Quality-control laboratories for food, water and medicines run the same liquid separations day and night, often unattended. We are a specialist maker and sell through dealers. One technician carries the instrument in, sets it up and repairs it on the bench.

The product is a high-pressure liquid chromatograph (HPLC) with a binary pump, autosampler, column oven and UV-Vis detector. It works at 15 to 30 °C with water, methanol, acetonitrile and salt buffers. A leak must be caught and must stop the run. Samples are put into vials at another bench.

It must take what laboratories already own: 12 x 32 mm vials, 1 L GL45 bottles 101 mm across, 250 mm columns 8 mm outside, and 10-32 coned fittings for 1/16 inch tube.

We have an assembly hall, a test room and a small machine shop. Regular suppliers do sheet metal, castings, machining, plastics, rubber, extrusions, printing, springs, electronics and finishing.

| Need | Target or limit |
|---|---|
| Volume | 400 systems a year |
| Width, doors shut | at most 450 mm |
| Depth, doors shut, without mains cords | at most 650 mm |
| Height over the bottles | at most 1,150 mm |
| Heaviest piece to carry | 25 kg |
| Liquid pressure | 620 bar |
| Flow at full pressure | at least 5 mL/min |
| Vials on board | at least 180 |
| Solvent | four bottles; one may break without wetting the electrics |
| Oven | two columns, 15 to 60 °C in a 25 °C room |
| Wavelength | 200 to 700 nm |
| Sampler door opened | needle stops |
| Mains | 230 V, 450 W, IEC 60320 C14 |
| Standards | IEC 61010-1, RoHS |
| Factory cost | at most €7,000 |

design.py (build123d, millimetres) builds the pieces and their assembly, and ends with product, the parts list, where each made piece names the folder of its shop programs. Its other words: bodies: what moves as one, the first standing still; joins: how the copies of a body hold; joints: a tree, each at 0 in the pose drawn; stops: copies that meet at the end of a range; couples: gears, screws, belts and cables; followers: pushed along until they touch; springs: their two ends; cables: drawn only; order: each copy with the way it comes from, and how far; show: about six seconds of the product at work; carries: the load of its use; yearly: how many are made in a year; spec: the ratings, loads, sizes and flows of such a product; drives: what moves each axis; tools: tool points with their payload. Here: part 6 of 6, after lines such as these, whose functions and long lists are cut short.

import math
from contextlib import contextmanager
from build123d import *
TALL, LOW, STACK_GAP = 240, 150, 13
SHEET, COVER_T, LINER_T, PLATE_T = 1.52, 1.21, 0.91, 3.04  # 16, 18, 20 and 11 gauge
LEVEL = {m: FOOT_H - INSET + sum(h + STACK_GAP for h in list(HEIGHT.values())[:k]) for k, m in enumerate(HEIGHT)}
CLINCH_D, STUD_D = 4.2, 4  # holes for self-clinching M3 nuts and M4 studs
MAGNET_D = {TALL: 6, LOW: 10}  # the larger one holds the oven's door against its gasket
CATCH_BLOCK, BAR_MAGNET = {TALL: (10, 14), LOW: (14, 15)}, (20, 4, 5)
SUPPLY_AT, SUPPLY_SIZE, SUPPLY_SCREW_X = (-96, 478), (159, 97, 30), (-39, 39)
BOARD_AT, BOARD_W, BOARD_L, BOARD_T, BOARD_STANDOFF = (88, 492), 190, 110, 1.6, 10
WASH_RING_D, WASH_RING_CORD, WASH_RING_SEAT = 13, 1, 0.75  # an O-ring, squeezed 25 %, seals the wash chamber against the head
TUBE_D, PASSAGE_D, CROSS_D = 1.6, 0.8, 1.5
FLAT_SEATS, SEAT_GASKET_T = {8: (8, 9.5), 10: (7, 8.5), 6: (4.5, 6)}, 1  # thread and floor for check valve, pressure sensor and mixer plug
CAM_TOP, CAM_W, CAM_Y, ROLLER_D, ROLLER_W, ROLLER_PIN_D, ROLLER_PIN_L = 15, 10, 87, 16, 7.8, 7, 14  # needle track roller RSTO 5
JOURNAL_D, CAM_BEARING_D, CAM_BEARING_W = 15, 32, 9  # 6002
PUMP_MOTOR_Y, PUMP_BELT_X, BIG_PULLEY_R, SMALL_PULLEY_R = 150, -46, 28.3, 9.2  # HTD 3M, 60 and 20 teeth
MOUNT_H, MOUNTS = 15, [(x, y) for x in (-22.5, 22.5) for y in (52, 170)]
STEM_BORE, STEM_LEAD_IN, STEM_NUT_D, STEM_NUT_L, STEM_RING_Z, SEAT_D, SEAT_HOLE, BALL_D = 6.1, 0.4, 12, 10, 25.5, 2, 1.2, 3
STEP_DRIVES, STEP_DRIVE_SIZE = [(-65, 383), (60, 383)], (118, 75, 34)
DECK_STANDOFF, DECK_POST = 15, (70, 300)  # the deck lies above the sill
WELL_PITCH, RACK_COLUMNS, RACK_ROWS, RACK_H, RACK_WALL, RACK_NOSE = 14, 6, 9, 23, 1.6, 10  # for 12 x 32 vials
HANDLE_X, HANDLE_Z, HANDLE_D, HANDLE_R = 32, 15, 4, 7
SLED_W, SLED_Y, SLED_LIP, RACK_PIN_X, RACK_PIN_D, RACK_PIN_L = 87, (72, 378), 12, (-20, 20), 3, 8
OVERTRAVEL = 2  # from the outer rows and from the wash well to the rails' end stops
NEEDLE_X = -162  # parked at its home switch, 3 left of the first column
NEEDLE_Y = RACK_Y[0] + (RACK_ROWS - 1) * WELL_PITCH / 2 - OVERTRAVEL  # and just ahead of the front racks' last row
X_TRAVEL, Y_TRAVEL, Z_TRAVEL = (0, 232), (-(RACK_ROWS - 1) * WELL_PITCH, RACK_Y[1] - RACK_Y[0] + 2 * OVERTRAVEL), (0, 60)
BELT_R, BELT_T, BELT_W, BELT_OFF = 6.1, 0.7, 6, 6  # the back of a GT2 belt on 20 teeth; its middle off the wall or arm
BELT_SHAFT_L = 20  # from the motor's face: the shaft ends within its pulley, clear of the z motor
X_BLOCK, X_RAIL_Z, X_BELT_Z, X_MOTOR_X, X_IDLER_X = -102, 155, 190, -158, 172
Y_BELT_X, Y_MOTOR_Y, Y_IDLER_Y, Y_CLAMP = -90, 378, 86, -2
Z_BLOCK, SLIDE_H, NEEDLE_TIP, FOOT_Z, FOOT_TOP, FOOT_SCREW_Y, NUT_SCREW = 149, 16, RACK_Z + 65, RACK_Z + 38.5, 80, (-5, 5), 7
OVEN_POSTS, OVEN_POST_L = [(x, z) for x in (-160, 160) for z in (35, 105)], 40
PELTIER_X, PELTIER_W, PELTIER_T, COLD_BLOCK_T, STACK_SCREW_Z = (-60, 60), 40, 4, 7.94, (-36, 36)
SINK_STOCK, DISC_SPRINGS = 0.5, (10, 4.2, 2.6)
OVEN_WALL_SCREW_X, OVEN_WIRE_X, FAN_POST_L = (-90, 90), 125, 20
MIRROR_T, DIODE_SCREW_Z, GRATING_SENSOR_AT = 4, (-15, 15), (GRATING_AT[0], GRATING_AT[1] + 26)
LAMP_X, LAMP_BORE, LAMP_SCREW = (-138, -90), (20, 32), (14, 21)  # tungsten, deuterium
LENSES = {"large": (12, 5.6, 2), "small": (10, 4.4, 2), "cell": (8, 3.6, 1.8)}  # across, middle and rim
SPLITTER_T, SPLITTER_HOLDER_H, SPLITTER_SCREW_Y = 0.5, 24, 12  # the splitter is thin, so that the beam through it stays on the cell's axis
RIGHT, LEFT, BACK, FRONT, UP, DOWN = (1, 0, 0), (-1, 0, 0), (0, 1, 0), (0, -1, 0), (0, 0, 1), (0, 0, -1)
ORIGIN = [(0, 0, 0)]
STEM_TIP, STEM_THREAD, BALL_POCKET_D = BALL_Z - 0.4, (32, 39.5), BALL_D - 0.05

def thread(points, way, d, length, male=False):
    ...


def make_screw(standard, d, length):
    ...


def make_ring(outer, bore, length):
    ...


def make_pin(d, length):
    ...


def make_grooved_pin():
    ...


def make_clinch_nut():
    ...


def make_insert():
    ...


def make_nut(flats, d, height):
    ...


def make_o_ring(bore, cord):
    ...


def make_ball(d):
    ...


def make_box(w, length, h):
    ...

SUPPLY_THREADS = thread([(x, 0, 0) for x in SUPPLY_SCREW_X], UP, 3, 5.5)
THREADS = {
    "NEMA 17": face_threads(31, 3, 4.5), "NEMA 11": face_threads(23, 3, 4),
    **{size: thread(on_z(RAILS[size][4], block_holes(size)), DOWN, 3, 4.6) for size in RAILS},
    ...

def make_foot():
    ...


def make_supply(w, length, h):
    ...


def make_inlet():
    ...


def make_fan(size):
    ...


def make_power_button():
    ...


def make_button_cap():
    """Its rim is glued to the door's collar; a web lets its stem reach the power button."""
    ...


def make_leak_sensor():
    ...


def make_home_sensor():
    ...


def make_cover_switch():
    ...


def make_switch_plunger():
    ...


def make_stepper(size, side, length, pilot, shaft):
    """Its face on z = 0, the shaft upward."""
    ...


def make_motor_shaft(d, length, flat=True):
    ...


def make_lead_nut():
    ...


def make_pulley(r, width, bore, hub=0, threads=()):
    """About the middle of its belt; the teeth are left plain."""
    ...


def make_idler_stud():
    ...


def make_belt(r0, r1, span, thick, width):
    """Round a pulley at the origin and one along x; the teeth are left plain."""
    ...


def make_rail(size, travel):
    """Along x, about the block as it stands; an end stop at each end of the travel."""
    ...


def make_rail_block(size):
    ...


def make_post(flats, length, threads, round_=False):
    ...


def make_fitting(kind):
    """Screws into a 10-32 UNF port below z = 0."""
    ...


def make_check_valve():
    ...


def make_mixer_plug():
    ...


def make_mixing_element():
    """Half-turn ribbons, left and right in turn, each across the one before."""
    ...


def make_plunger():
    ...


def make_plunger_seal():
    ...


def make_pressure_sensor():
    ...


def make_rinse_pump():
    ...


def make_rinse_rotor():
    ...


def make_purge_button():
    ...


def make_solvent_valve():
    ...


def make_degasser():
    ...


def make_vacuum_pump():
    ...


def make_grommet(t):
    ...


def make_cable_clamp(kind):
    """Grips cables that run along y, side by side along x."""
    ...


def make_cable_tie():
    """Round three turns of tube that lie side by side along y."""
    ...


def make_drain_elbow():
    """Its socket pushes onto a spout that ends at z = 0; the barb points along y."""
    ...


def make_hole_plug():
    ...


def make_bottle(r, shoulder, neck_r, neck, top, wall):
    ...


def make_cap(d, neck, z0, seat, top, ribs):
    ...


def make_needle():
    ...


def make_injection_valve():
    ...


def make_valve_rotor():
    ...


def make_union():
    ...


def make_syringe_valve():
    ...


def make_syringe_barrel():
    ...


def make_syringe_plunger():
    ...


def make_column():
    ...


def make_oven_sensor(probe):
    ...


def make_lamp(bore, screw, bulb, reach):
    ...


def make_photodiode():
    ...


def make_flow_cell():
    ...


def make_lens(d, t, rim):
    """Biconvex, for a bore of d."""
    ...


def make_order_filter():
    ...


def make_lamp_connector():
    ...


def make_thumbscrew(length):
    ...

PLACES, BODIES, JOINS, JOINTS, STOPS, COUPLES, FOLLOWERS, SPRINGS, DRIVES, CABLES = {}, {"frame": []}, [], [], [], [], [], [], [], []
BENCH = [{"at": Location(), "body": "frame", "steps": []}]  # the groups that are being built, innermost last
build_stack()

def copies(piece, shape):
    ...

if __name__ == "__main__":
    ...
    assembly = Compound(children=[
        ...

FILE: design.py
        *copies("Cap screw M5x50", make_screw("ISO4762", 5, 50)),  # Cap screw M5x50
        *copies("Set screw M3x5, thread lock", make_screw("ISO4026", 3, 5)),  # Set screw M3x5, thread lock
        *copies("Set screw M4x6, thread lock", make_screw("ISO4026", 4, 6)),  # Set screw M4x6, thread lock
        *copies("Tapping screw 2.9x9.5", make_screw("TAPPING", 2.9, 9.5)),  # Tapping screw 2.9x9.5
        *copies("Tapping screw 3.5x9.5", make_screw("TAPPING", 3.5, 9.5)),  # Tapping screw 3.5x9.5
        *copies("Tapping screw 4.8x9.5", make_screw("TAPPING", 4.8, 9.5)),  # Tapping screw 4.8x9.5
        *copies("Button screw M4x8, thread lock", make_screw("ISO7380", 4, 8)),  # Button screw M4x8, thread lock
        *copies("Cap screw M4x8, thread lock", make_screw("ISO4762", 4, 8)),  # Cap screw M4x8, thread lock
        *copies("Button screw M3x6, thread lock", make_screw("ISO7380", 3, 6)),  # Button screw M3x6, thread lock
        *copies("Button screw M3x20, thread lock", make_screw("ISO7380", 3, 20)),  # Button screw M3x20, thread lock
        *copies("Nut M3", make_nut(5.5, 3, 2.4)),  # Nut M3
        *copies("Nut M4", make_nut(7, 4, 3.2)),  # Nut M4
        *copies("Lock nut", make_nut(7, 4, 5)),  # Lock nut
        *copies("Nut M6", make_nut(10, 6, 5.2)),  # Nut M6
        *copies("Button nut", make_nut(13, 8, 4)),  # Button nut
        *copies("Clinch nut", make_clinch_nut()),  # Clinch nut
        *copies("Earth stud", make_pin(STUD_D, 10)),  # Earth stud
        *copies("Earth tag", make_ring(8, 4.3, 0.8)),  # Earth tag
        *copies("Push-on washer", make_ring(9.5, HANDLE_D - 0.1, 0.3)),  # Push-on washer
        *copies("Board standoff", make_ring(CLINCH_D, 3, BOARD_STANDOFF)),  # Board standoff
        *copies("Deck standoff", make_ring(CLINCH_D, 3, DECK_STANDOFF)),  # Deck standoff
        *copies("Rack pin", make_pin(RACK_PIN_D, RACK_PIN_L)),  # Rack pin
        *copies("Door pin", make_grooved_pin()),  # Door pin
        *copies("Roller pin", make_pin(ROLLER_PIN_D, ROLLER_PIN_L)),  # Roller pin
        *copies("Guide pin", make_pin(3, 20)),  # Guide pin
        *copies("Slit dowel", make_pin(3, 8)),  # Slit dowel
        *copies("Door insert", make_insert()),  # Door insert
        *copies("Disc springs", make_ring(*DISC_SPRINGS)),  # Disc springs
        *copies("Door washer", make_ring(9, 4.3, 0.8)),  # Door washer
        *copies("Magnet", make_pin(MAGNET_D[TALL], 5)),  # Magnet
        *copies("Large magnet", make_pin(MAGNET_D[LOW], 5)),  # Large magnet
        *copies("Bar magnet", make_box(*BAR_MAGNET)),  # Bar magnet
        *copies("Door switch", make_box(14, 4, 4)),  # Door switch
        *copies("Button cap", make_button_cap()),  # Button cap
        *copies("Cam bearing inner", make_ring(20.4, JOURNAL_D, CAM_BEARING_W)),  # Cam bearing inner
        *copies("Cam bearing outer", make_ring(CAM_BEARING_D, 20.5, CAM_BEARING_W)),  # Cam bearing outer
        *copies("Cam roller", make_ring(ROLLER_D, ROLLER_PIN_D, ROLLER_W)),  # Cam roller
        *copies("Stem O-ring", make_o_ring(4.5, 1)),  # Stem O-ring
        *copies("Wash O-ring", make_o_ring(WASH_RING_D, WASH_RING_CORD)),  # Wash O-ring
        *copies("Stem ball", make_ball(BALL_D)),  # Stem ball
        *copies("Foot", make_foot()),  # Foot
        *copies("Power supply", make_supply(*SUPPLY_SIZE)),  # Power supply
        *copies("Lamp supply", make_supply(110, 60, 35)),  # Lamp supply
        *copies("Stepper drive", make_supply(*STEP_DRIVE_SIZE)),  # Stepper drive
        *copies("Mains inlet", make_inlet()),  # Mains inlet
        *copies("Case fan", make_fan(80)),  # Case fan
        *copies("Oven fan", make_fan(60)),  # Oven fan
        *copies("Lamp fan", make_fan(60)),  # Lamp fan
        *copies("Display", make_box(96, 25, 5)),  # Display
        *copies("Power button", make_power_button()),  # Power button
        *copies("Leak sensor", make_leak_sensor()),  # Leak sensor
        *copies("Home sensor", make_home_sensor()),  # Home sensor
        *copies("Edge sensor", make_home_sensor()),  # Edge sensor
        *copies("Cover switch", make_cover_switch()),  # Cover switch
        *copies("Cover switch plunger", make_switch_plunger()),  # Cover switch plunger
        *copies("Belt stepper", make_stepper("NEMA 17", 42, 34, 22, 5)),  # Belt stepper
        *copies("Belt stepper shaft", make_motor_shaft(5, BELT_SHAFT_L)),  # Belt stepper shaft
        *copies("Screw stepper", make_stepper("NEMA 17", 42, 34, 22, 5)),  # Screw stepper
        *copies("Lead screw", make_motor_shaft(5, 96, False)),  # Lead screw
        *copies("Lead screw nut", make_lead_nut()),  # Lead screw nut
        *copies("Pump stepper", make_stepper("NEMA 23", 57, 56, 38.1, 6.35)),  # Pump stepper
        *copies("Pump stepper shaft", make_motor_shaft(6.35, 24)),  # Pump stepper shaft
        *copies("Grating motor", make_stepper("NEMA 11", 30, 60, 22, 6)),  # Grating motor
        *copies("Grating shaft", make_motor_shaft(6, 14.5)),  # Grating shaft
        *copies("X rail", make_rail("MGN15", X_TRAVEL)),  # X rail
        *copies("MGN15 block", make_rail_block("MGN15")),  # MGN15 block
        *copies("Y rail", make_rail("MGN12", Y_TRAVEL)),  # Y rail
        *copies("MGN12 block", make_rail_block("MGN12")),  # MGN12 block
        *copies("Short rail", make_rail("MGN9", Z_TRAVEL)),  # Short rail
        *copies("MGN9 block", make_rail_block("MGN9")),  # MGN9 block

        *copies("Belt pulley", make_pulley(BELT_R, BELT_W, 5, 15, THREADS["GT2"])),  # Belt pulley
        *copies("Idler stud", make_idler_stud()),  # Idler stud
        *copies("Idler wheel", make_pulley(BELT_R, BELT_W, 4.06)),  # Idler wheel
        *copies("X belt", make_belt(BELT_R, BELT_R, X_IDLER_X - X_MOTOR_X, BELT_T, BELT_W)),  # X belt
        *copies("Y belt", make_belt(BELT_R, BELT_R, Y_MOTOR_Y - Y_IDLER_Y, BELT_T, BELT_W)),  # Y belt
        *copies("Motor pulley", make_pulley(SMALL_PULLEY_R, 9, 6.35, 16, THREADS["HTD 20"])),  # Motor pulley
        *copies("Cam pulley", make_pulley(BIG_PULLEY_R, 9, 12, 24, THREADS["HTD 60"])),  # Cam pulley
        *copies("Pump belt", make_belt(BIG_PULLEY_R, SMALL_PULLEY_R, PUMP_MOTOR_Y - CAM_Y, 1.6, 9)),  # Pump belt
        *copies("Rubber mount", make_post(15, MOUNT_H, THREADS["mount"], True)),  # Rubber mount
        *copies("Bench post", make_post(8, MOUNT_H, THREADS["bench post"])),  # Bench post
        *copies("Fan post", make_post(5.5, FAN_POST_L, THREADS["fan post"])),  # Fan post
        *copies("Oven post", make_post(5.5, OVEN_POST_L, THREADS["oven post"])),  # Oven post
        *copies("Round oven post", make_post(5, OVEN_POST_L, THREADS["oven post"], True)),  # Round oven post
        *copies("Steel fitting", make_fitting("steel")),  # Steel fitting
        *copies("Blind plug", make_fitting("blind")),  # Blind plug
        *copies("Finger nut", make_fitting("finger")),  # Finger nut
        *copies("Tube barb", make_fitting("barb")),  # Tube barb
        *copies("Column plug", make_fitting("plug")),  # Column plug
        *copies("Check valve", make_check_valve()),  # Check valve
        *copies("Valve gasket", make_ring(6.8, CROSS_D, SEAT_GASKET_T)),  # Valve gasket
        *copies("Sensor gasket", make_ring(8.8, CROSS_D, SEAT_GASKET_T)),  # Sensor gasket
        *copies("Plug gasket", make_ring(4.9, 2.6, SEAT_GASKET_T)),  # Plug gasket
        *copies("Mixer plug", make_mixer_plug()),  # Mixer plug
        *copies("Mixing element", make_mixing_element()),  # Mixing element
        *copies("Plunger", make_plunger()),  # Plunger
        *copies("Plunger seal", make_plunger_seal()),  # Plunger seal
        *copies("Pressure sensor", make_pressure_sensor()),  # Pressure sensor
        *copies("Rinse pump", make_rinse_pump()),  # Rinse pump
        *copies("Rinse rotor", make_rinse_rotor()),  # Rinse rotor
        *copies("Purge button", make_purge_button()),  # Purge button
        *copies("Panel nut", make_nut(14, 12, 2.5)),  # Panel nut
        *copies("Solvent valve", make_solvent_valve()),  # Solvent valve
        *copies("Degasser chamber", make_degasser()),  # Degasser chamber
        *copies("Vacuum pump", make_vacuum_pump()),  # Vacuum pump
        *copies("Grommet", make_grommet(SHEET)),  # Grommet
        *copies("Lid grommet", make_grommet(PLATE_T)),  # Lid grommet
        *copies("Drain elbow", make_drain_elbow()),  # Drain elbow
        *copies("Cable tie", make_cable_tie()),  # Cable tie
        *copies("Small cable clamp", make_cable_clamp("small")),  # Small cable clamp
        *copies("Narrow cable clamp", make_cable_clamp("narrow")),  # Narrow cable clamp
        *copies("Wide cable clamp", make_cable_clamp("wide")),  # Wide cable clamp
        *copies("Hole plug", make_hole_plug()),  # Hole plug
        *copies("Solvent bottle", make_bottle(50.5, 128, 22.5, 192, 227, 2.5)),  # Solvent bottle
        *copies("Bottle cap", make_cap(54, 45, 205, 227, 231, 28)),  # Bottle cap
        *copies("Rinse bottle", make_bottle(14, 56, 11, 63, 76, 1.2)),  # Rinse bottle
        *copies("Rinse cap", make_cap(28, 22, 64, 76, 79, 0)),  # Rinse cap
        *copies("Loop tag", make_box(22, 9, 1.4)),  # Loop tag
        *copies("Needle", make_needle()),  # Needle
        *copies("Injection valve", make_injection_valve()),  # Injection valve
        *copies("Injection rotor", make_valve_rotor()),  # Injection rotor
        *copies("Bulkhead union", make_union()),  # Bulkhead union
        *copies("Syringe valve", make_syringe_valve()),  # Syringe valve
        *copies("Syringe barrel", make_syringe_barrel()),  # Syringe barrel
        *copies("Syringe plunger", make_syringe_plunger()),  # Syringe plunger
        *copies("Column", make_column()),  # Column
        *copies("Peltier module", make_box(PELTIER_W, PELTIER_W, PELTIER_T)),  # Peltier module
        *copies("Oven probe", make_oven_sensor(True)),  # Oven probe
        *copies("Thermal cut-out", make_oven_sensor(False)),  # Thermal cut-out
        *copies("Vapour sensor", make_oven_sensor(False)),  # Vapour sensor
        *copies("Deuterium lamp", make_lamp(LAMP_BORE[1], LAMP_SCREW[1], 28, 54)),  # Deuterium lamp
        *copies("Tungsten lamp", make_lamp(LAMP_BORE[0], LAMP_SCREW[0], 11, 42)),  # Tungsten lamp
        *copies("Photodiode", make_photodiode()),  # Photodiode
        *copies("Folding mirror", make_box(20, 20, MIRROR_T)),  # Folding mirror
        *copies("Grating", make_box(24, 24, 6)),  # Grating
        *copies("Beam splitter", make_box(14, SPLITTER_T, 20)),  # Beam splitter
        *copies("Order filter", make_order_filter()),  # Order filter
        *copies("Condenser lens", make_lens(*LENSES["small"])),  # Condenser lens
        *copies("Large condenser lens", make_lens(*LENSES["large"])),  # Large condenser lens
        *copies("Cell lens", make_lens(*LENSES["cell"])),  # Cell lens
        *copies("Lamp connector", make_lamp_connector()),  # Lamp connector
        *copies("Flow cell", make_flow_cell()),  # Flow cell
        *copies("Cover thumbscrew", make_thumbscrew(6)),  # Cover thumbscrew
        *copies("Cell thumbscrew", make_thumbscrew(35)),  # Cell thumbscrew
    ])

DARK, WHITE, BEIGE, FOAM = "#3f3f4b plastic", "#f3f3f5 plastic", "#e3d3bd plastic", "#d6d0d2 plastic"
CASE, PANEL, ANODISED = "#3a3943 paint", "#6a6a78 paint", "#2e2d35 anodised"


def made(name, material, finish, **words):
    return {name: {"folder": name.lower().replace(" ", "_"), "material": material, "finish": finish, **words}}


def bought(name, what, finish=None, grams=None, threads=None, material=None):
    words = {"bought": what, "finish": finish, "grams": grams, "threads": threads, "material": material}
    return {name: {word: value for word, value in words.items() if value}}


product = {
    "name": "HPLC system with autosampler",
    "yearly": 400,
    "pieces": {
        **made("Tall frame", "ABS", DARK),
        **made("Low frame", "ABS", DARK),
        **made("Wide door", "ABS", WHITE),
        **made("Narrow door", "ABS", WHITE),
        **made("Low door", "ABS", DARK),
        **made("Wide liner", "galvanised steel DX51D", "zinc steel"),
        **made("Narrow liner", "galvanised steel DX51D", "zinc steel"),
        **made("Low liner", "galvanised steel DX51D", "zinc steel"),
        **made("Strike", "galvanised steel DX51D", "zinc steel"),
        **made("Door window", "acrylic", "#6b4478 plastic"),
        **made("Display lens", "acrylic", "#2b2638 plastic"),
        **made("Light guide", "acrylic", WHITE),
        **made("Detector base", "steel DC01", CASE),
        **made("Oven base", "steel DC01", CASE),
        **made("Sampler base", "steel DC01", CASE),
        **made("Pump base", "steel DC01", CASE),
        **made("Detector panel", "steel DC01", CASE),
        **made("Oven panel", "steel DC01", "#141a22 paint"),
        **made("Sampler panel", "steel DC01", PANEL),
        **made("Pump panel", "steel DC01", PANEL),
        **made("Low cover", "steel DC01", CASE),
        **made("Sampler cover", "steel DC01", CASE),
        **made("Pump cover", "steel DC01", CASE),
        **made("Low rear panel", "steel DC01", CASE),
        **made("Tall rear panel", "steel DC01", CASE),
        **made("Drip tray", "PP", DARK),
        **made("Deep drip tray", "PP", DARK),
        **made("Bottle tray", "PP", DARK),
        **made("Well seal", "rubber EPDM", "black rubber"),
        **made("Controller board", "FR4", "green plastic"),
        **made("Pump head", "stainless steel 316", "stainless steel"),
        **made("Wash housing", "stainless steel 316", "stainless steel"),
        **made("Support ring", "stainless steel 316", "stainless steel"),
        **made("Keeper", "stainless steel 316", "stainless steel"),
        **made("First plunger spring", "spring steel", "steel"),
        **made("Second plunger spring", "spring steel", "steel"),
        **made("Guide bush", "sintered bronze", "bronze"),
        **made("Push rod", "alloy steel 42CrMo4", "steel"),
        **made("Camshaft", "alloy steel 42CrMo4", "steel"),
        **made("Cam flag", "steel DC01", "zinc steel"),
        **made("Drive housing", "aluminium 6061-T6", "aluminium"),
        **made("Motor plate", "steel DC01", "zinc steel"),
        **made("Sensor plate", "steel DC01", "zinc steel"),
        **made("Drive lid", "steel DC01", "zinc steel"),
        **made("Drive duct", "steel DC01", "zinc steel"),
        **made("Purge body", "stainless steel 316", "blackened steel"),
        **made("Stem nut", "phosphor bronze", "bronze", threads=thread(ORIGIN, UP, 8, STEM_NUT_L)),
        **made("Purge knob", "stainless steel 316", "stainless steel", threads=thread([(0, 0, STEM_THREAD[0])], UP, 8, STEM_THREAD[1] - STEM_THREAD[0], True)),
        **made("Mixer", "stainless steel 316", "stainless steel"),
        **made("Bottle holder", "acetal (POM)", WHITE),
        **made("Rack", "PP", "#d9d9de plastic"),
        **made("Rack handle", "stainless steel 304", "chrome"),
        **made("Deck", "stainless steel 304", "stainless steel"),
        **made("Rack guide", "acetal (POM)", WHITE),
        **made("Rack stop", "acetal (POM)", "#8d8d98 plastic"),
        **made("Rack tray", "stainless steel 430", "stainless steel"),
        **made("Tray stop", "aluminium 6061-T6", "aluminium"),
        **made("Wash block", "PP", WHITE),
        **made("Gantry wall", "steel DC01", "black paint"),
        **made("Gantry gusset", "steel DC01", "black paint"),
        **made("X carriage", "aluminium 6061-T6", "aluminium"),
        **made("Y arm", "aluminium 6061-T6", "aluminium"),
        **made("Y carriage", "aluminium 6061-T6", "aluminium"),
        **made("Y cable arm", "steel DC01", "zinc steel"),
        **made("X cable arm", "steel DC01", "zinc steel"),
        **made("Z column", "aluminium 6061-T6", "aluminium"),
        **made("Needle slide", "aluminium 6061-T6", "aluminium"),
        **made("Belt clamp", "aluminium 6061-T6", "aluminium"),
        **made("Syringe slide", "aluminium 6061-T6", "aluminium"),
        **made("Stripper foot", "acetal (POM)", BEIGE),
        **made("Syringe bracket", "steel DC01", "black paint"),
        **made("Valve bracket", "steel DC01", CASE),
        **made("Oven liner", "stainless steel 304", "chrome"),
        **made("Oven dam", "rubber EPDM", "black rubber"),
        **made("Column holder", "acetal (POM)", WHITE),
        **made("Heat exchanger", "aluminium 6063-T6", "aluminium"),
        **made("Heat sink", "aluminium 6063-T6", "aluminium"),
        **made("Cold block", "aluminium 6061-T6", "aluminium"),
        **made("Oven wall", "steel DC01", "zinc steel"),
        **made("Long foam", "foam", FOAM),
        **made("Top foam", "foam", FOAM),
        **made("End foam", "foam", FOAM),
        **made("Rear foam", "foam", FOAM),
        **made("Oven gasket", "foam", FOAM),
        **made("Door pad", "foam", FOAM),
        **made("Optical bench", "aluminium 6061-T6", ANODISED),
        **made("Grating holder", "aluminium 6061-T6", ANODISED),
        **made("Lamp house", "aluminium 6061-T6", ANODISED),
        **made("Lamp spacer", "phenolic laminate", "#5a3a22 plastic"),
        **made("Cell holder", "aluminium 6061-T6", ANODISED),
        **made("Bench lid", "aluminium 5052-H32", ANODISED),
        **made("Lamp cover", "aluminium 5052-H32", "#26262c paint"),
        **made("Slit", "stainless steel 304", "stainless steel"),
        **made("Splitter holder", "aluminium 6061-T6", ANODISED),
        **made("Drip lip", "rubber EPDM", "#55555c rubber"),
        **made("Drip tube", "stainless steel 316", "stainless steel"),
        **bought("Button screw M3x6", "ISO7380 M3x6", "stainless steel"),
        **bought("Button screw M3x8", "ISO7380 M3x8", "stainless steel"),
        **bought("Button screw M3x10", "ISO7380 M3x10", "stainless steel"),
        **bought("Button screw M3x16", "ISO7380 M3x16", "stainless steel"),
        **bought("Button screw M4x8", "ISO7380 M4x8", "stainless steel"),
        **bought("Button screw M4x16", "ISO7380 M4x16", "stainless steel"),
        **bought("Cap screw M3x6", "ISO4762 M3x6", "stainless steel"),
        **bought("Cap screw M3x8", "ISO4762 M3x8", "stainless steel"),
        **bought("Cap screw M3x12", "ISO4762 M3x12", "stainless steel"),
        **bought("Cap screw M3x20", "ISO4762 M3x20", "stainless steel"),
        **bought("Cap screw M3x30", "ISO4762 M3x30", "stainless steel"),
        **bought("Cap screw M4x16", "ISO4762 M4x16", "stainless steel"),
        **bought("Cap screw M4x30", "ISO4762 M4x30", "stainless steel"),
        **bought("Cap screw M5x50", "ISO4762 M5x50", "stainless steel"),
        **bought("Set screw M3x5, thread lock", "ISO4026 M3x5"),
        **bought("Set screw M4x6, thread lock", "ISO4026 M4x6"),
        **bought("Tapping screw 2.9x9.5", "TAPPING 2.9x9.5", "stainless steel"),
        **bought("Tapping screw 3.5x9.5", "TAPPING 3.5x9.5", "stainless steel"),
        **bought("Tapping screw 4.8x9.5", "TAPPING 4.8x9.5", "stainless steel"),
        **bought("Button screw M4x8, thread lock", "ISO7380 M4x8", "stainless steel"),
        **bought("Cap screw M4x8, thread lock", "ISO4762 M4x8", "stainless steel"),
        **bought("Button screw M3x6, thread lock", "ISO7380 M3x6", "stainless steel"),
        **bought("Button screw M3x20, thread lock", "ISO7380 M3x20", "stainless steel"),
        **bought("Nut M3", "ISO4032 M3"),
        **bought("Nut M4", "ISO4032 M4"),
        **bought("Lock nut", "ISO10511 M4"),
        **bought("Nut M6", "ISO4032 M6"),
        **bought("Button nut", "ISO4035 M8x1"),
        **bought("Clinch nut", "CLINCH M3"),
        **bought("Earth stud", "STUD M4x10"),
        **bought("Earth tag", "ring terminal M4, toothed", "brass", 0.24),
        **bought("Push-on washer", "push-on retaining washer for a 4 mm shaft", "stainless steel", 0.2),
        **bought("Board standoff", "STANDOFF M3x10"),
        **bought("Deck standoff", "STANDOFF M3x15"),
        **bought("Rack pin", "self-clinching pilot pin 3 x 8, hardened, for stainless sheet", "stainless steel", 0.45, material="stainless steel 420"),
        **bought("Door pin", "half-length grooved pin 4 x 16, ISO 8745", "stainless steel", 1.6),
        **bought("Roller pin", "cylindrical roller 7 x 14, DIN 5402, hardened and ground", "steel", 4.2, material="bearing steel 100Cr6"),
        **bought("Guide pin", "ISO2338 3x20"),
        **bought("Slit dowel", "ISO2338 3x8"),
        **bought("Door insert", "INSERT M3x4"),
        **bought("Disc springs", "four disc springs 10 x 4.2 x 0.6 in two nested pairs, 800 N when pressed from 2.9 to 2.6", "blackened steel", 1.2, material="spring steel"),
        **bought("Door washer", "NYLON M4"),
        **bought("Magnet", "MAGNET 6x5"),
        **bought("Large magnet", "MAGNET 10x5"),
        **bought("Bar magnet", "neodymium block magnet 20 x 4 x 5, nickel-plated", "chrome", 3),
        **bought("Door switch", "encapsulated reed switch, normally open, 5 V, 10 to 15 AT", "black plastic", 0.5),
        **bought("Button cap", "rubber key cap 8 with plunger", "#55555c rubber", 0.9, material="rubber NBR"),
        **bought("Cam bearing inner", "BEARING 6002"),
        **bought("Cam bearing outer", "BEARING 6002"),
        **bought("Cam roller", "needle track roller RSTO 5, 7 x 16 x 7.8, static rating 2.6 kN", "steel", 8.5, material="bearing steel 100Cr6"),
        **bought("Stem O-ring", "ORING 4.5x1", material="rubber FFKM"),
        **bought("Wash O-ring", "ORING 13x1", material="rubber EPDM"),
        **bought("Stem ball", "PEEK ball 3", BEIGE, 0.02),
        **bought("Foot", "screw-on rubber foot 28 x 15 with a moulded-in steel washer", "black rubber", 11, material="rubber"),
        **bought("Power supply", "enclosed power supply 230 V to 24 V 150 W", "aluminium", 480, SUPPLY_THREADS),
        **bought("Lamp supply", "lamp supply 24 V 45 W, two channels with an enable each: deuterium (heater, strike, 300 mA) and tungsten 12 V", "aluminium", 260, SUPPLY_THREADS),
        **bought("Stepper drive", "stepper drive 24 V, 3 A rms, on its own heat sink, with step, direction, enable and fault lines", "#2a2a2e paint", 230, SUPPLY_THREADS),
        **bought("Mains inlet", "IEC 60320 C14 inlet 250 V with two-pole switch and fuse", "black plastic", 30),
        **bought("Case fan", "fan 80 x 25, 24 V 2 W", "black plastic", 80),
        **bought("Oven fan", "fan 60 x 15, 24 V 1.5 W, 105 C", "black plastic", 38),
        **bought("Lamp fan", "fan 60 x 15, 24 V 1.5 W", "black plastic", 38),
        **bought("Display", "graphic display module 5 V with status LED", "#4a4166 plastic", 28),
        **bought("Power button", "momentary push button M8 x 1", "black plastic", 3, THREADS["power button"]),
        **bought("Leak sensor", "leak sensor 5 V: a self-heated and a reference thermistor in a bridge", "black plastic", 8),
        **bought("Home sensor", "reflective optical home switch 5 V, front-looking, 1 to 12 mm", "black plastic", 2),
        **bought("Edge sensor", "reflective optical home switch 5 V, side-looking, 1 to 6 mm", "black plastic", 2),
        **bought("Cover switch", "plunger switch, normally open, gold contacts, 5 V, 3 mm of travel, 125 C", "black plastic", 1.8),
        **bought("Cover switch plunger", "plunger switch, normally open, gold contacts, 5 V, 3 mm of travel, 125 C", WHITE, 0.1),
        **bought("Belt stepper", "NEMA 17 stepper motor 42 x 34, 1.3 A, 0.28 N m, 20 mm shaft", "#2a2a2e paint", 224, THREADS["NEMA 17"]),
        **bought("Belt stepper shaft", "NEMA 17 stepper motor 42 x 34, 1.3 A, 0.28 N m, 20 mm shaft", "steel", 6),
        **bought("Screw stepper", "NEMA 17 stepper motor 1.3 A, 0.28 N m, with lead screw Tr5x2 and anti-backlash nut", "#2a2a2e paint", 224, THREADS["NEMA 17"]),
        **bought("Lead screw", "NEMA 17 stepper motor 1.3 A, 0.28 N m, with lead screw Tr5x2 and anti-backlash nut", "steel", 17),
        **bought("Lead screw nut", "NEMA 17 stepper motor 1.3 A, 0.28 N m, with lead screw Tr5x2 and anti-backlash nut", "brass", 6),
        **bought("Pump stepper", "NEMA 23 stepper motor 57 x 56, 2 A, 1.2 N m", "#2a2a2e paint", 700),
        **bought("Pump stepper shaft", "NEMA 23 stepper motor 57 x 56, 2 A, 1.2 N m", "steel", 10),
        **bought("Grating motor", "NEMA 11 stepper motor 0.7 A with 100:1 strain wave gearbox", "#2a2a2e paint", 244, THREADS["NEMA 11"]),
        **bought("Grating shaft", "NEMA 11 stepper motor 0.7 A with 100:1 strain wave gearbox", "steel", 6),
        **bought("X rail", "MGN15 profile rail with block and end stops", "steel", 310),
        **bought("MGN15 block", "MGN15 profile rail with block and end stops", "steel", 92, THREADS["MGN15"]),
        **bought("Y rail", "MGN12 profile rail with block and end stops", "steel", 190),
        **bought("MGN12 block", "MGN12 profile rail with block and end stops", "steel", 34, THREADS["MGN12"]),
        **bought("Short rail", "MGN9 profile rail with block and end stops", "steel", 36),
        **bought("MGN9 block", "MGN9 profile rail with block and end stops", "steel", 16, THREADS["MGN9"]),
        **bought("Belt pulley", "GT2 pulley, 20 teeth", "aluminium", 6, THREADS["GT2"]),
        **bought("Idler stud", "GT2 idler with ball bearings on a stud", "steel", 2, THREADS["idler"]),
        **bought("Idler wheel", "GT2 idler with ball bearings on a stud", "aluminium", 4),
        **bought("X belt", "GT2 toothed belt 6 x 700", "black rubber", 6, material="rubber"),
        **bought("Y belt", "GT2 toothed belt 6 x 624", "black rubber", 5, material="rubber"),
        **bought("Motor pulley", "HTD 3M pulley, 20 teeth", "aluminium", 12, THREADS["HTD 20"]),
        **bought("Cam pulley", "HTD 3M pulley, 60 teeth", "aluminium", 88, THREADS["HTD 60"]),
        **bought("Pump belt", "HTD 3M toothed belt 9 x 252", "black rubber", 6, material="rubber"),
        **bought("Rubber mount", "anti-vibration mount 15 x 15, M4", "black rubber", 8, THREADS["mount"]),
        **bought("Bench post", "hex spacer M4 x 15", "brass", 6, THREADS["bench post"]),
        **bought("Fan post", "hex spacer M3 x 20", "stainless steel", 4, THREADS["fan post"]),
        **bought("Oven post", "hex spacer M3 x 40", "stainless steel", 8, THREADS["oven post"]),
        **bought("Round oven post", "round spacer 5 mm, M3 x 40", "stainless steel", 6, THREADS["oven post"]),
        **bought("Steel fitting", "compression screw 10-32 UNF with 40 degree ferrule for 1/16 inch tube", "stainless steel", 2, THREADS["fitting"], material="stainless steel 316"),
        **bought("Blind plug", "blind plug 10-32 UNF", "stainless steel", 2, THREADS["fitting"], material="stainless steel 316"),
        **bought("Finger nut", "finger-tight PEEK nut 10-32 UNF", "black plastic", 1, THREADS["fitting"]),
        **bought("Tube barb", "tube barb 10-32 UNF", WHITE, 0.3, THREADS["fitting"]),
        **bought("Column plug", "column end plug 10-32 UNF", "#e8381c plastic", 1, THREADS["fitting"]),
        **bought("Check valve", "check valve, ruby ball on sapphire seat, 70 MPa", "stainless steel", 10, THREADS["check valve"], material="stainless steel 316"),
        **bought("Valve gasket", "PEEK gasket 6.8 x 1.5 x 1", BEIGE, 0.05),
        **bought("Sensor gasket", "PEEK gasket 8.8 x 1.5 x 1", BEIGE, 0.08),
        **bought("Plug gasket", "PEEK gasket 4.9 x 2.6 x 1", BEIGE, 0.02),
        **bought("Mixer plug", "screw plug M6 with a flat sealing face", "stainless steel", 2.4, THREADS["mixer plug"], material="stainless steel 316"),
        **bought("Mixing element", "helical static mixer insert 3 x 24, eight elements", "stainless steel", 0.23, material="stainless steel 316"),
        **bought("Plunger", "sapphire plunger 3.175 in a steel ferrule", "stainless steel", 7),
        **bought("Plunger seal", "spring-energised polyethylene plunger seal 3.175 x 8 x 4 with PEEK back-up ring", BEIGE, 0.2, material="HDPE"),
        **bought("Pressure sensor", "strain gauge pressure sensor 70 MPa", "stainless steel", 60, THREADS["pressure"]),
        **bought("Rinse pump", "peristaltic pump with gear motor 24 V 4 W", WHITE, 95),
        **bought("Rinse rotor", "peristaltic pump with gear motor 24 V 4 W", "#eadcb4 plastic", 8),
        **bought("Purge button", "momentary push button 12 mm, 24 V", "chrome", 9, THREADS["button"]),
        **bought("Panel nut", "panel nut M12 x 0.75", "blackened steel", 1.5, THREADS["button nut"]),
        **bought("Solvent valve", "three-way solenoid valve 24 V 3 W, PEEK", "#ece6de plastic", 70, THREADS["selector"]),
        **bought("Degasser chamber", "vacuum degasser chamber with fluoropolymer coil", BEIGE, 60, THREADS["degasser"]),
        **bought("Vacuum pump", "two-stage diaphragm vacuum pump with sensor, 24 V 4 W", "aluminium", 210, THREADS["vacuum"]),
        **bought("Grommet", "grommet for a 7 mm hole in 1.5 mm sheet", "black rubber", 0.3, material="rubber"),
        **bought("Lid grommet", "grommet for a 7 mm hole in 3 mm sheet", "black rubber", 0.4, material="rubber"),
        **bought("Drain elbow", "push-on hose elbow, 6 mm socket to 4 mm barb", "black plastic", 0.6, material="PP"),
        **bought("Cable tie", "nylon cable tie 2.5", WHITE, 0.1),
        **bought("Small cable clamp", "screw-on nylon clamp for 1/16 inch tube", "black plastic", 0.3),
        **bought("Narrow cable clamp", "screw-on nylon cable clamp 9 x 3.5", "black plastic", 0.35),
        **bought("Wide cable clamp", "screw-on nylon cable clamp 16 x 3.5", "black plastic", 0.45),
        **bought("Hole plug", "blanking plug 9 mm", DARK, 0.3),
        **bought("Solvent bottle", "laboratory bottle 1 L, GL45", "clear", 570, THREADS["bottle"], material="glass"),
        **bought("Bottle cap", "screw cap GL45", "#1f4fd8 plastic", 15, THREADS["bottle cap"], material="PP"),
        **bought("Rinse bottle", "glass vial 30 mL", "clear", 20, THREADS["rinse bottle"], material="glass"),
        **bought("Rinse cap", "screw cap 22 with tube ports", WHITE, 4, THREADS["rinse cap"], material="PP"),
        **bought("Loop tag", "marker tag for the sample loop", WHITE, 0.3),
        **bought("Needle", "passivated sampling needle 0.8 with 10-32 UNF hub and coned port", "stainless steel", 5, THREADS["needle"], material="stainless steel 316"),
        **bought("Injection valve", "six-port injection valve 70 MPa with geared stepper motor and encoder", "blackened steel", 680, THREADS["injection"]),
        **bought("Injection rotor", "six-port injection valve 70 MPa with geared stepper motor and encoder", BEIGE, 20),
        **bought("Bulkhead union", "bulkhead union M6 for 1/16 inch tube", WHITE, 2, THREADS["union"]),
        **bought("Syringe valve", "three-way solenoid syringe valve 24 V 3 W", "#e2e2e6 plastic", 75, THREADS["syringe valve"]),
        **bought("Syringe barrel", "glass syringe 250 uL, 60 mm stroke, 1/4-28 UNF", "#dcd8e4 plastic", 12, THREADS["barrel"]),
        **bought("Syringe plunger", "glass syringe 250 uL, 60 mm stroke, 1/4-28 UNF", "stainless steel", 5, THREADS["syringe button"]),
        **bought("Column", "HPLC column 4.6 x 250", "stainless steel", 92, THREADS["column"], material="stainless steel 316"),
        **bought("Peltier module", "Peltier module 40 x 40, 12 V 40 W", WHITE, 22),
        **bought("Oven probe", "Pt1000 temperature probe, four-wire", "stainless steel", 6, THREADS["oven sensor"]),
        **bought("Thermal cut-out", "thermal cut-out 100 C 10 A", "stainless steel", 6, THREADS["oven sensor"]),
        **bought("Vapour sensor", "solvent vapour sensor 5 V behind a flame arrester, 105 C", "stainless steel", 6, THREADS["oven sensor"]),
        **bought("Deuterium lamp", "see-through deuterium lamp 30 W on an aligning flange", "clear", 60),
        **bought("Tungsten lamp", "tungsten halogen lamp 12 V 10 W on an aligning flange", "clear", 20),
        **bought("Photodiode", "silicon photodiode with preamplifier in a shield", "stainless steel", 14),
        **bought("Folding mirror", "UV mirror 20 x 20", "chrome", 4),
        **bought("Grating", "concave holographic grating, 1200 lines a mm", "chrome", 8),
        **bought("Beam splitter", "fused silica beam splitter", "clear", 0.3),
        **bought("Order filter", "long-pass filter 400 nm, 8 mm", "clear", 0.3),
        **bought("Condenser lens", "fused silica biconvex lens 10, focus 12", "clear", 0.5),
        **bought("Large condenser lens", "fused silica biconvex lens 12, focus 12", "clear", 0.9),
        **bought("Cell lens", "fused silica biconvex lens 8, focus 10", "clear", 0.3),
        **bought("Lamp connector", "keyed three-pole lamp socket with plug, touch-proof, 1 kV 3 A, 125 C", WHITE, 1.2),
        **bought("Flow cell", "flow cell 10 mm, 8 uL, with quartz windows", "stainless steel", 90, THREADS["cell"], material="stainless steel 316"),
        **bought("Cover thumbscrew", "slotted knurled screw M3 x 6", "stainless steel", 8, thread(ORIGIN, DOWN, 3, 6, True)),
        **bought("Cell thumbscrew", "slotted knurled screw M3 x 35", "stainless steel", 10, thread(ORIGIN, DOWN, 3, 35, True)),
    },
    "bodies": BODIES, "joins": JOINS, "joints": JOINTS, "stops": STOPS, "couples": COUPLES, "followers": FOLLOWERS, "springs": SPRINGS,
    "drives": DRIVES, "order": BENCH[0]["steps"],
    # Rails in each module: 230 V 1.5 A from the switched and fused inlet to the supply, earth on a stud each in rear panel, base, cover and wet panel;
    # 24 V 6.3 A from the supply to the board ("power"); 5 V 1 A and 3.3 V 0.3 A from the board's regulators.
    # The inlet's switch cuts all drives; no axis has a brake.
    # All modules: exhaust fan on "fan", display and power button on "display", leak sensor (the oven's senses vapour) on "leak".
    # Links join the four "remote" terminals: ground and two lines that any module may pull low. A leak pulls STOP, which stops pump and heater;
    #     the injection pulls START, which starts the gradient and the detector's record.
    # The controller switches the 5 V of the "home" plugs: the grating's sensor is lit only to home, and is dark while the detector measures.
    # While "interlock" is open, the board's gates cut drivers 1 to 3 and the bridge, whatever the controller asks.
    # Pump: steppers A and B (2 A) on two 3 A drives, fed with 24 V from the supply and led by "drive 1" and "drive 2"; cam sensors on "home 1" and "home 2", pressure sensor
    #     on "analog", purge buttons on "buttons"; rinse pump, two solvent valves, vacuum pump and duct fan on the low-side switches "switched 1" to "switched 5".
    # Autosampler: x, y, z, syringe and injection valve (1.3 A) on drivers "motor 1" to "motor 5", their sensors on "home 1" to "home 5", syringe valve on "switched 1",
    #     door switch on "interlock": the needle moves with the door open only while a service magnet lies on that switch.
    # Oven: two Peltier modules and the cut-out in series on the bridge "peltier" (3.3 A), three air fans and the sink's fan on "switched 1" to "switched 4";
    #     the Pt1000 on "analog" is fed through 10k from the converter's reference, and read on two more cores as a share of it.
    # Detector: grating (0.7 A) on "motor 1", its sensor on "home 1", the lamp cover's switch on "interlock"; the lamp supply is fed by the bridge
    #     (1.9 A), "switched 1" and "switched 2" light the deuterium and the tungsten lamp, one at a time, lamp fan on "switched 3".
    "cables": CABLES,
    "tools": [{"on": "Needle-1", "at": [NEEDLE_X, NEEDLE_Y, LEVEL["sampler"] + NEEDLE_TIP], "payload_kg": 0.01}],
    "show": [
        {"move": {"needle x": 128, "needle y": OVERTRAVEL - 6 * WELL_PITCH, "pump A camshaft": 360, "pump B camshaft": 360, "rinse rotor": 180}, "seconds": 1.2},
        {"move": {"needle z": 60, "grating": 9}, "seconds": 0.8},
        {"move": {"syringe": 45, "pump A camshaft": 720, "pump B camshaft": 720, "rinse rotor": 360}, "seconds": 1},
        {"move": {"needle z": 0, "injection rotor": 60}, "seconds": 0.7},
        {"move": {"needle x": X_TRAVEL[1] - OVERTRAVEL, "needle y": 0, "pump A camshaft": 1080, "pump B camshaft": 1080}, "seconds": 0.9},
        {"move": {"needle z": 60, "syringe": 0, "rinse rotor": 720}, "seconds": 0.8},
        {"move": {"needle z": 0, "injection rotor": 0, "grating": 0}, "seconds": 0.6},
    ],
    "carries": [{"on": ["Bottle tray-1"], "newtons": 40}],  # four litres of solvent
    "spec": {"grams": 66000, "volts": 230, "watts": 450, "loads": [{"in": "Pump head-1", "bar": 620}]},
}
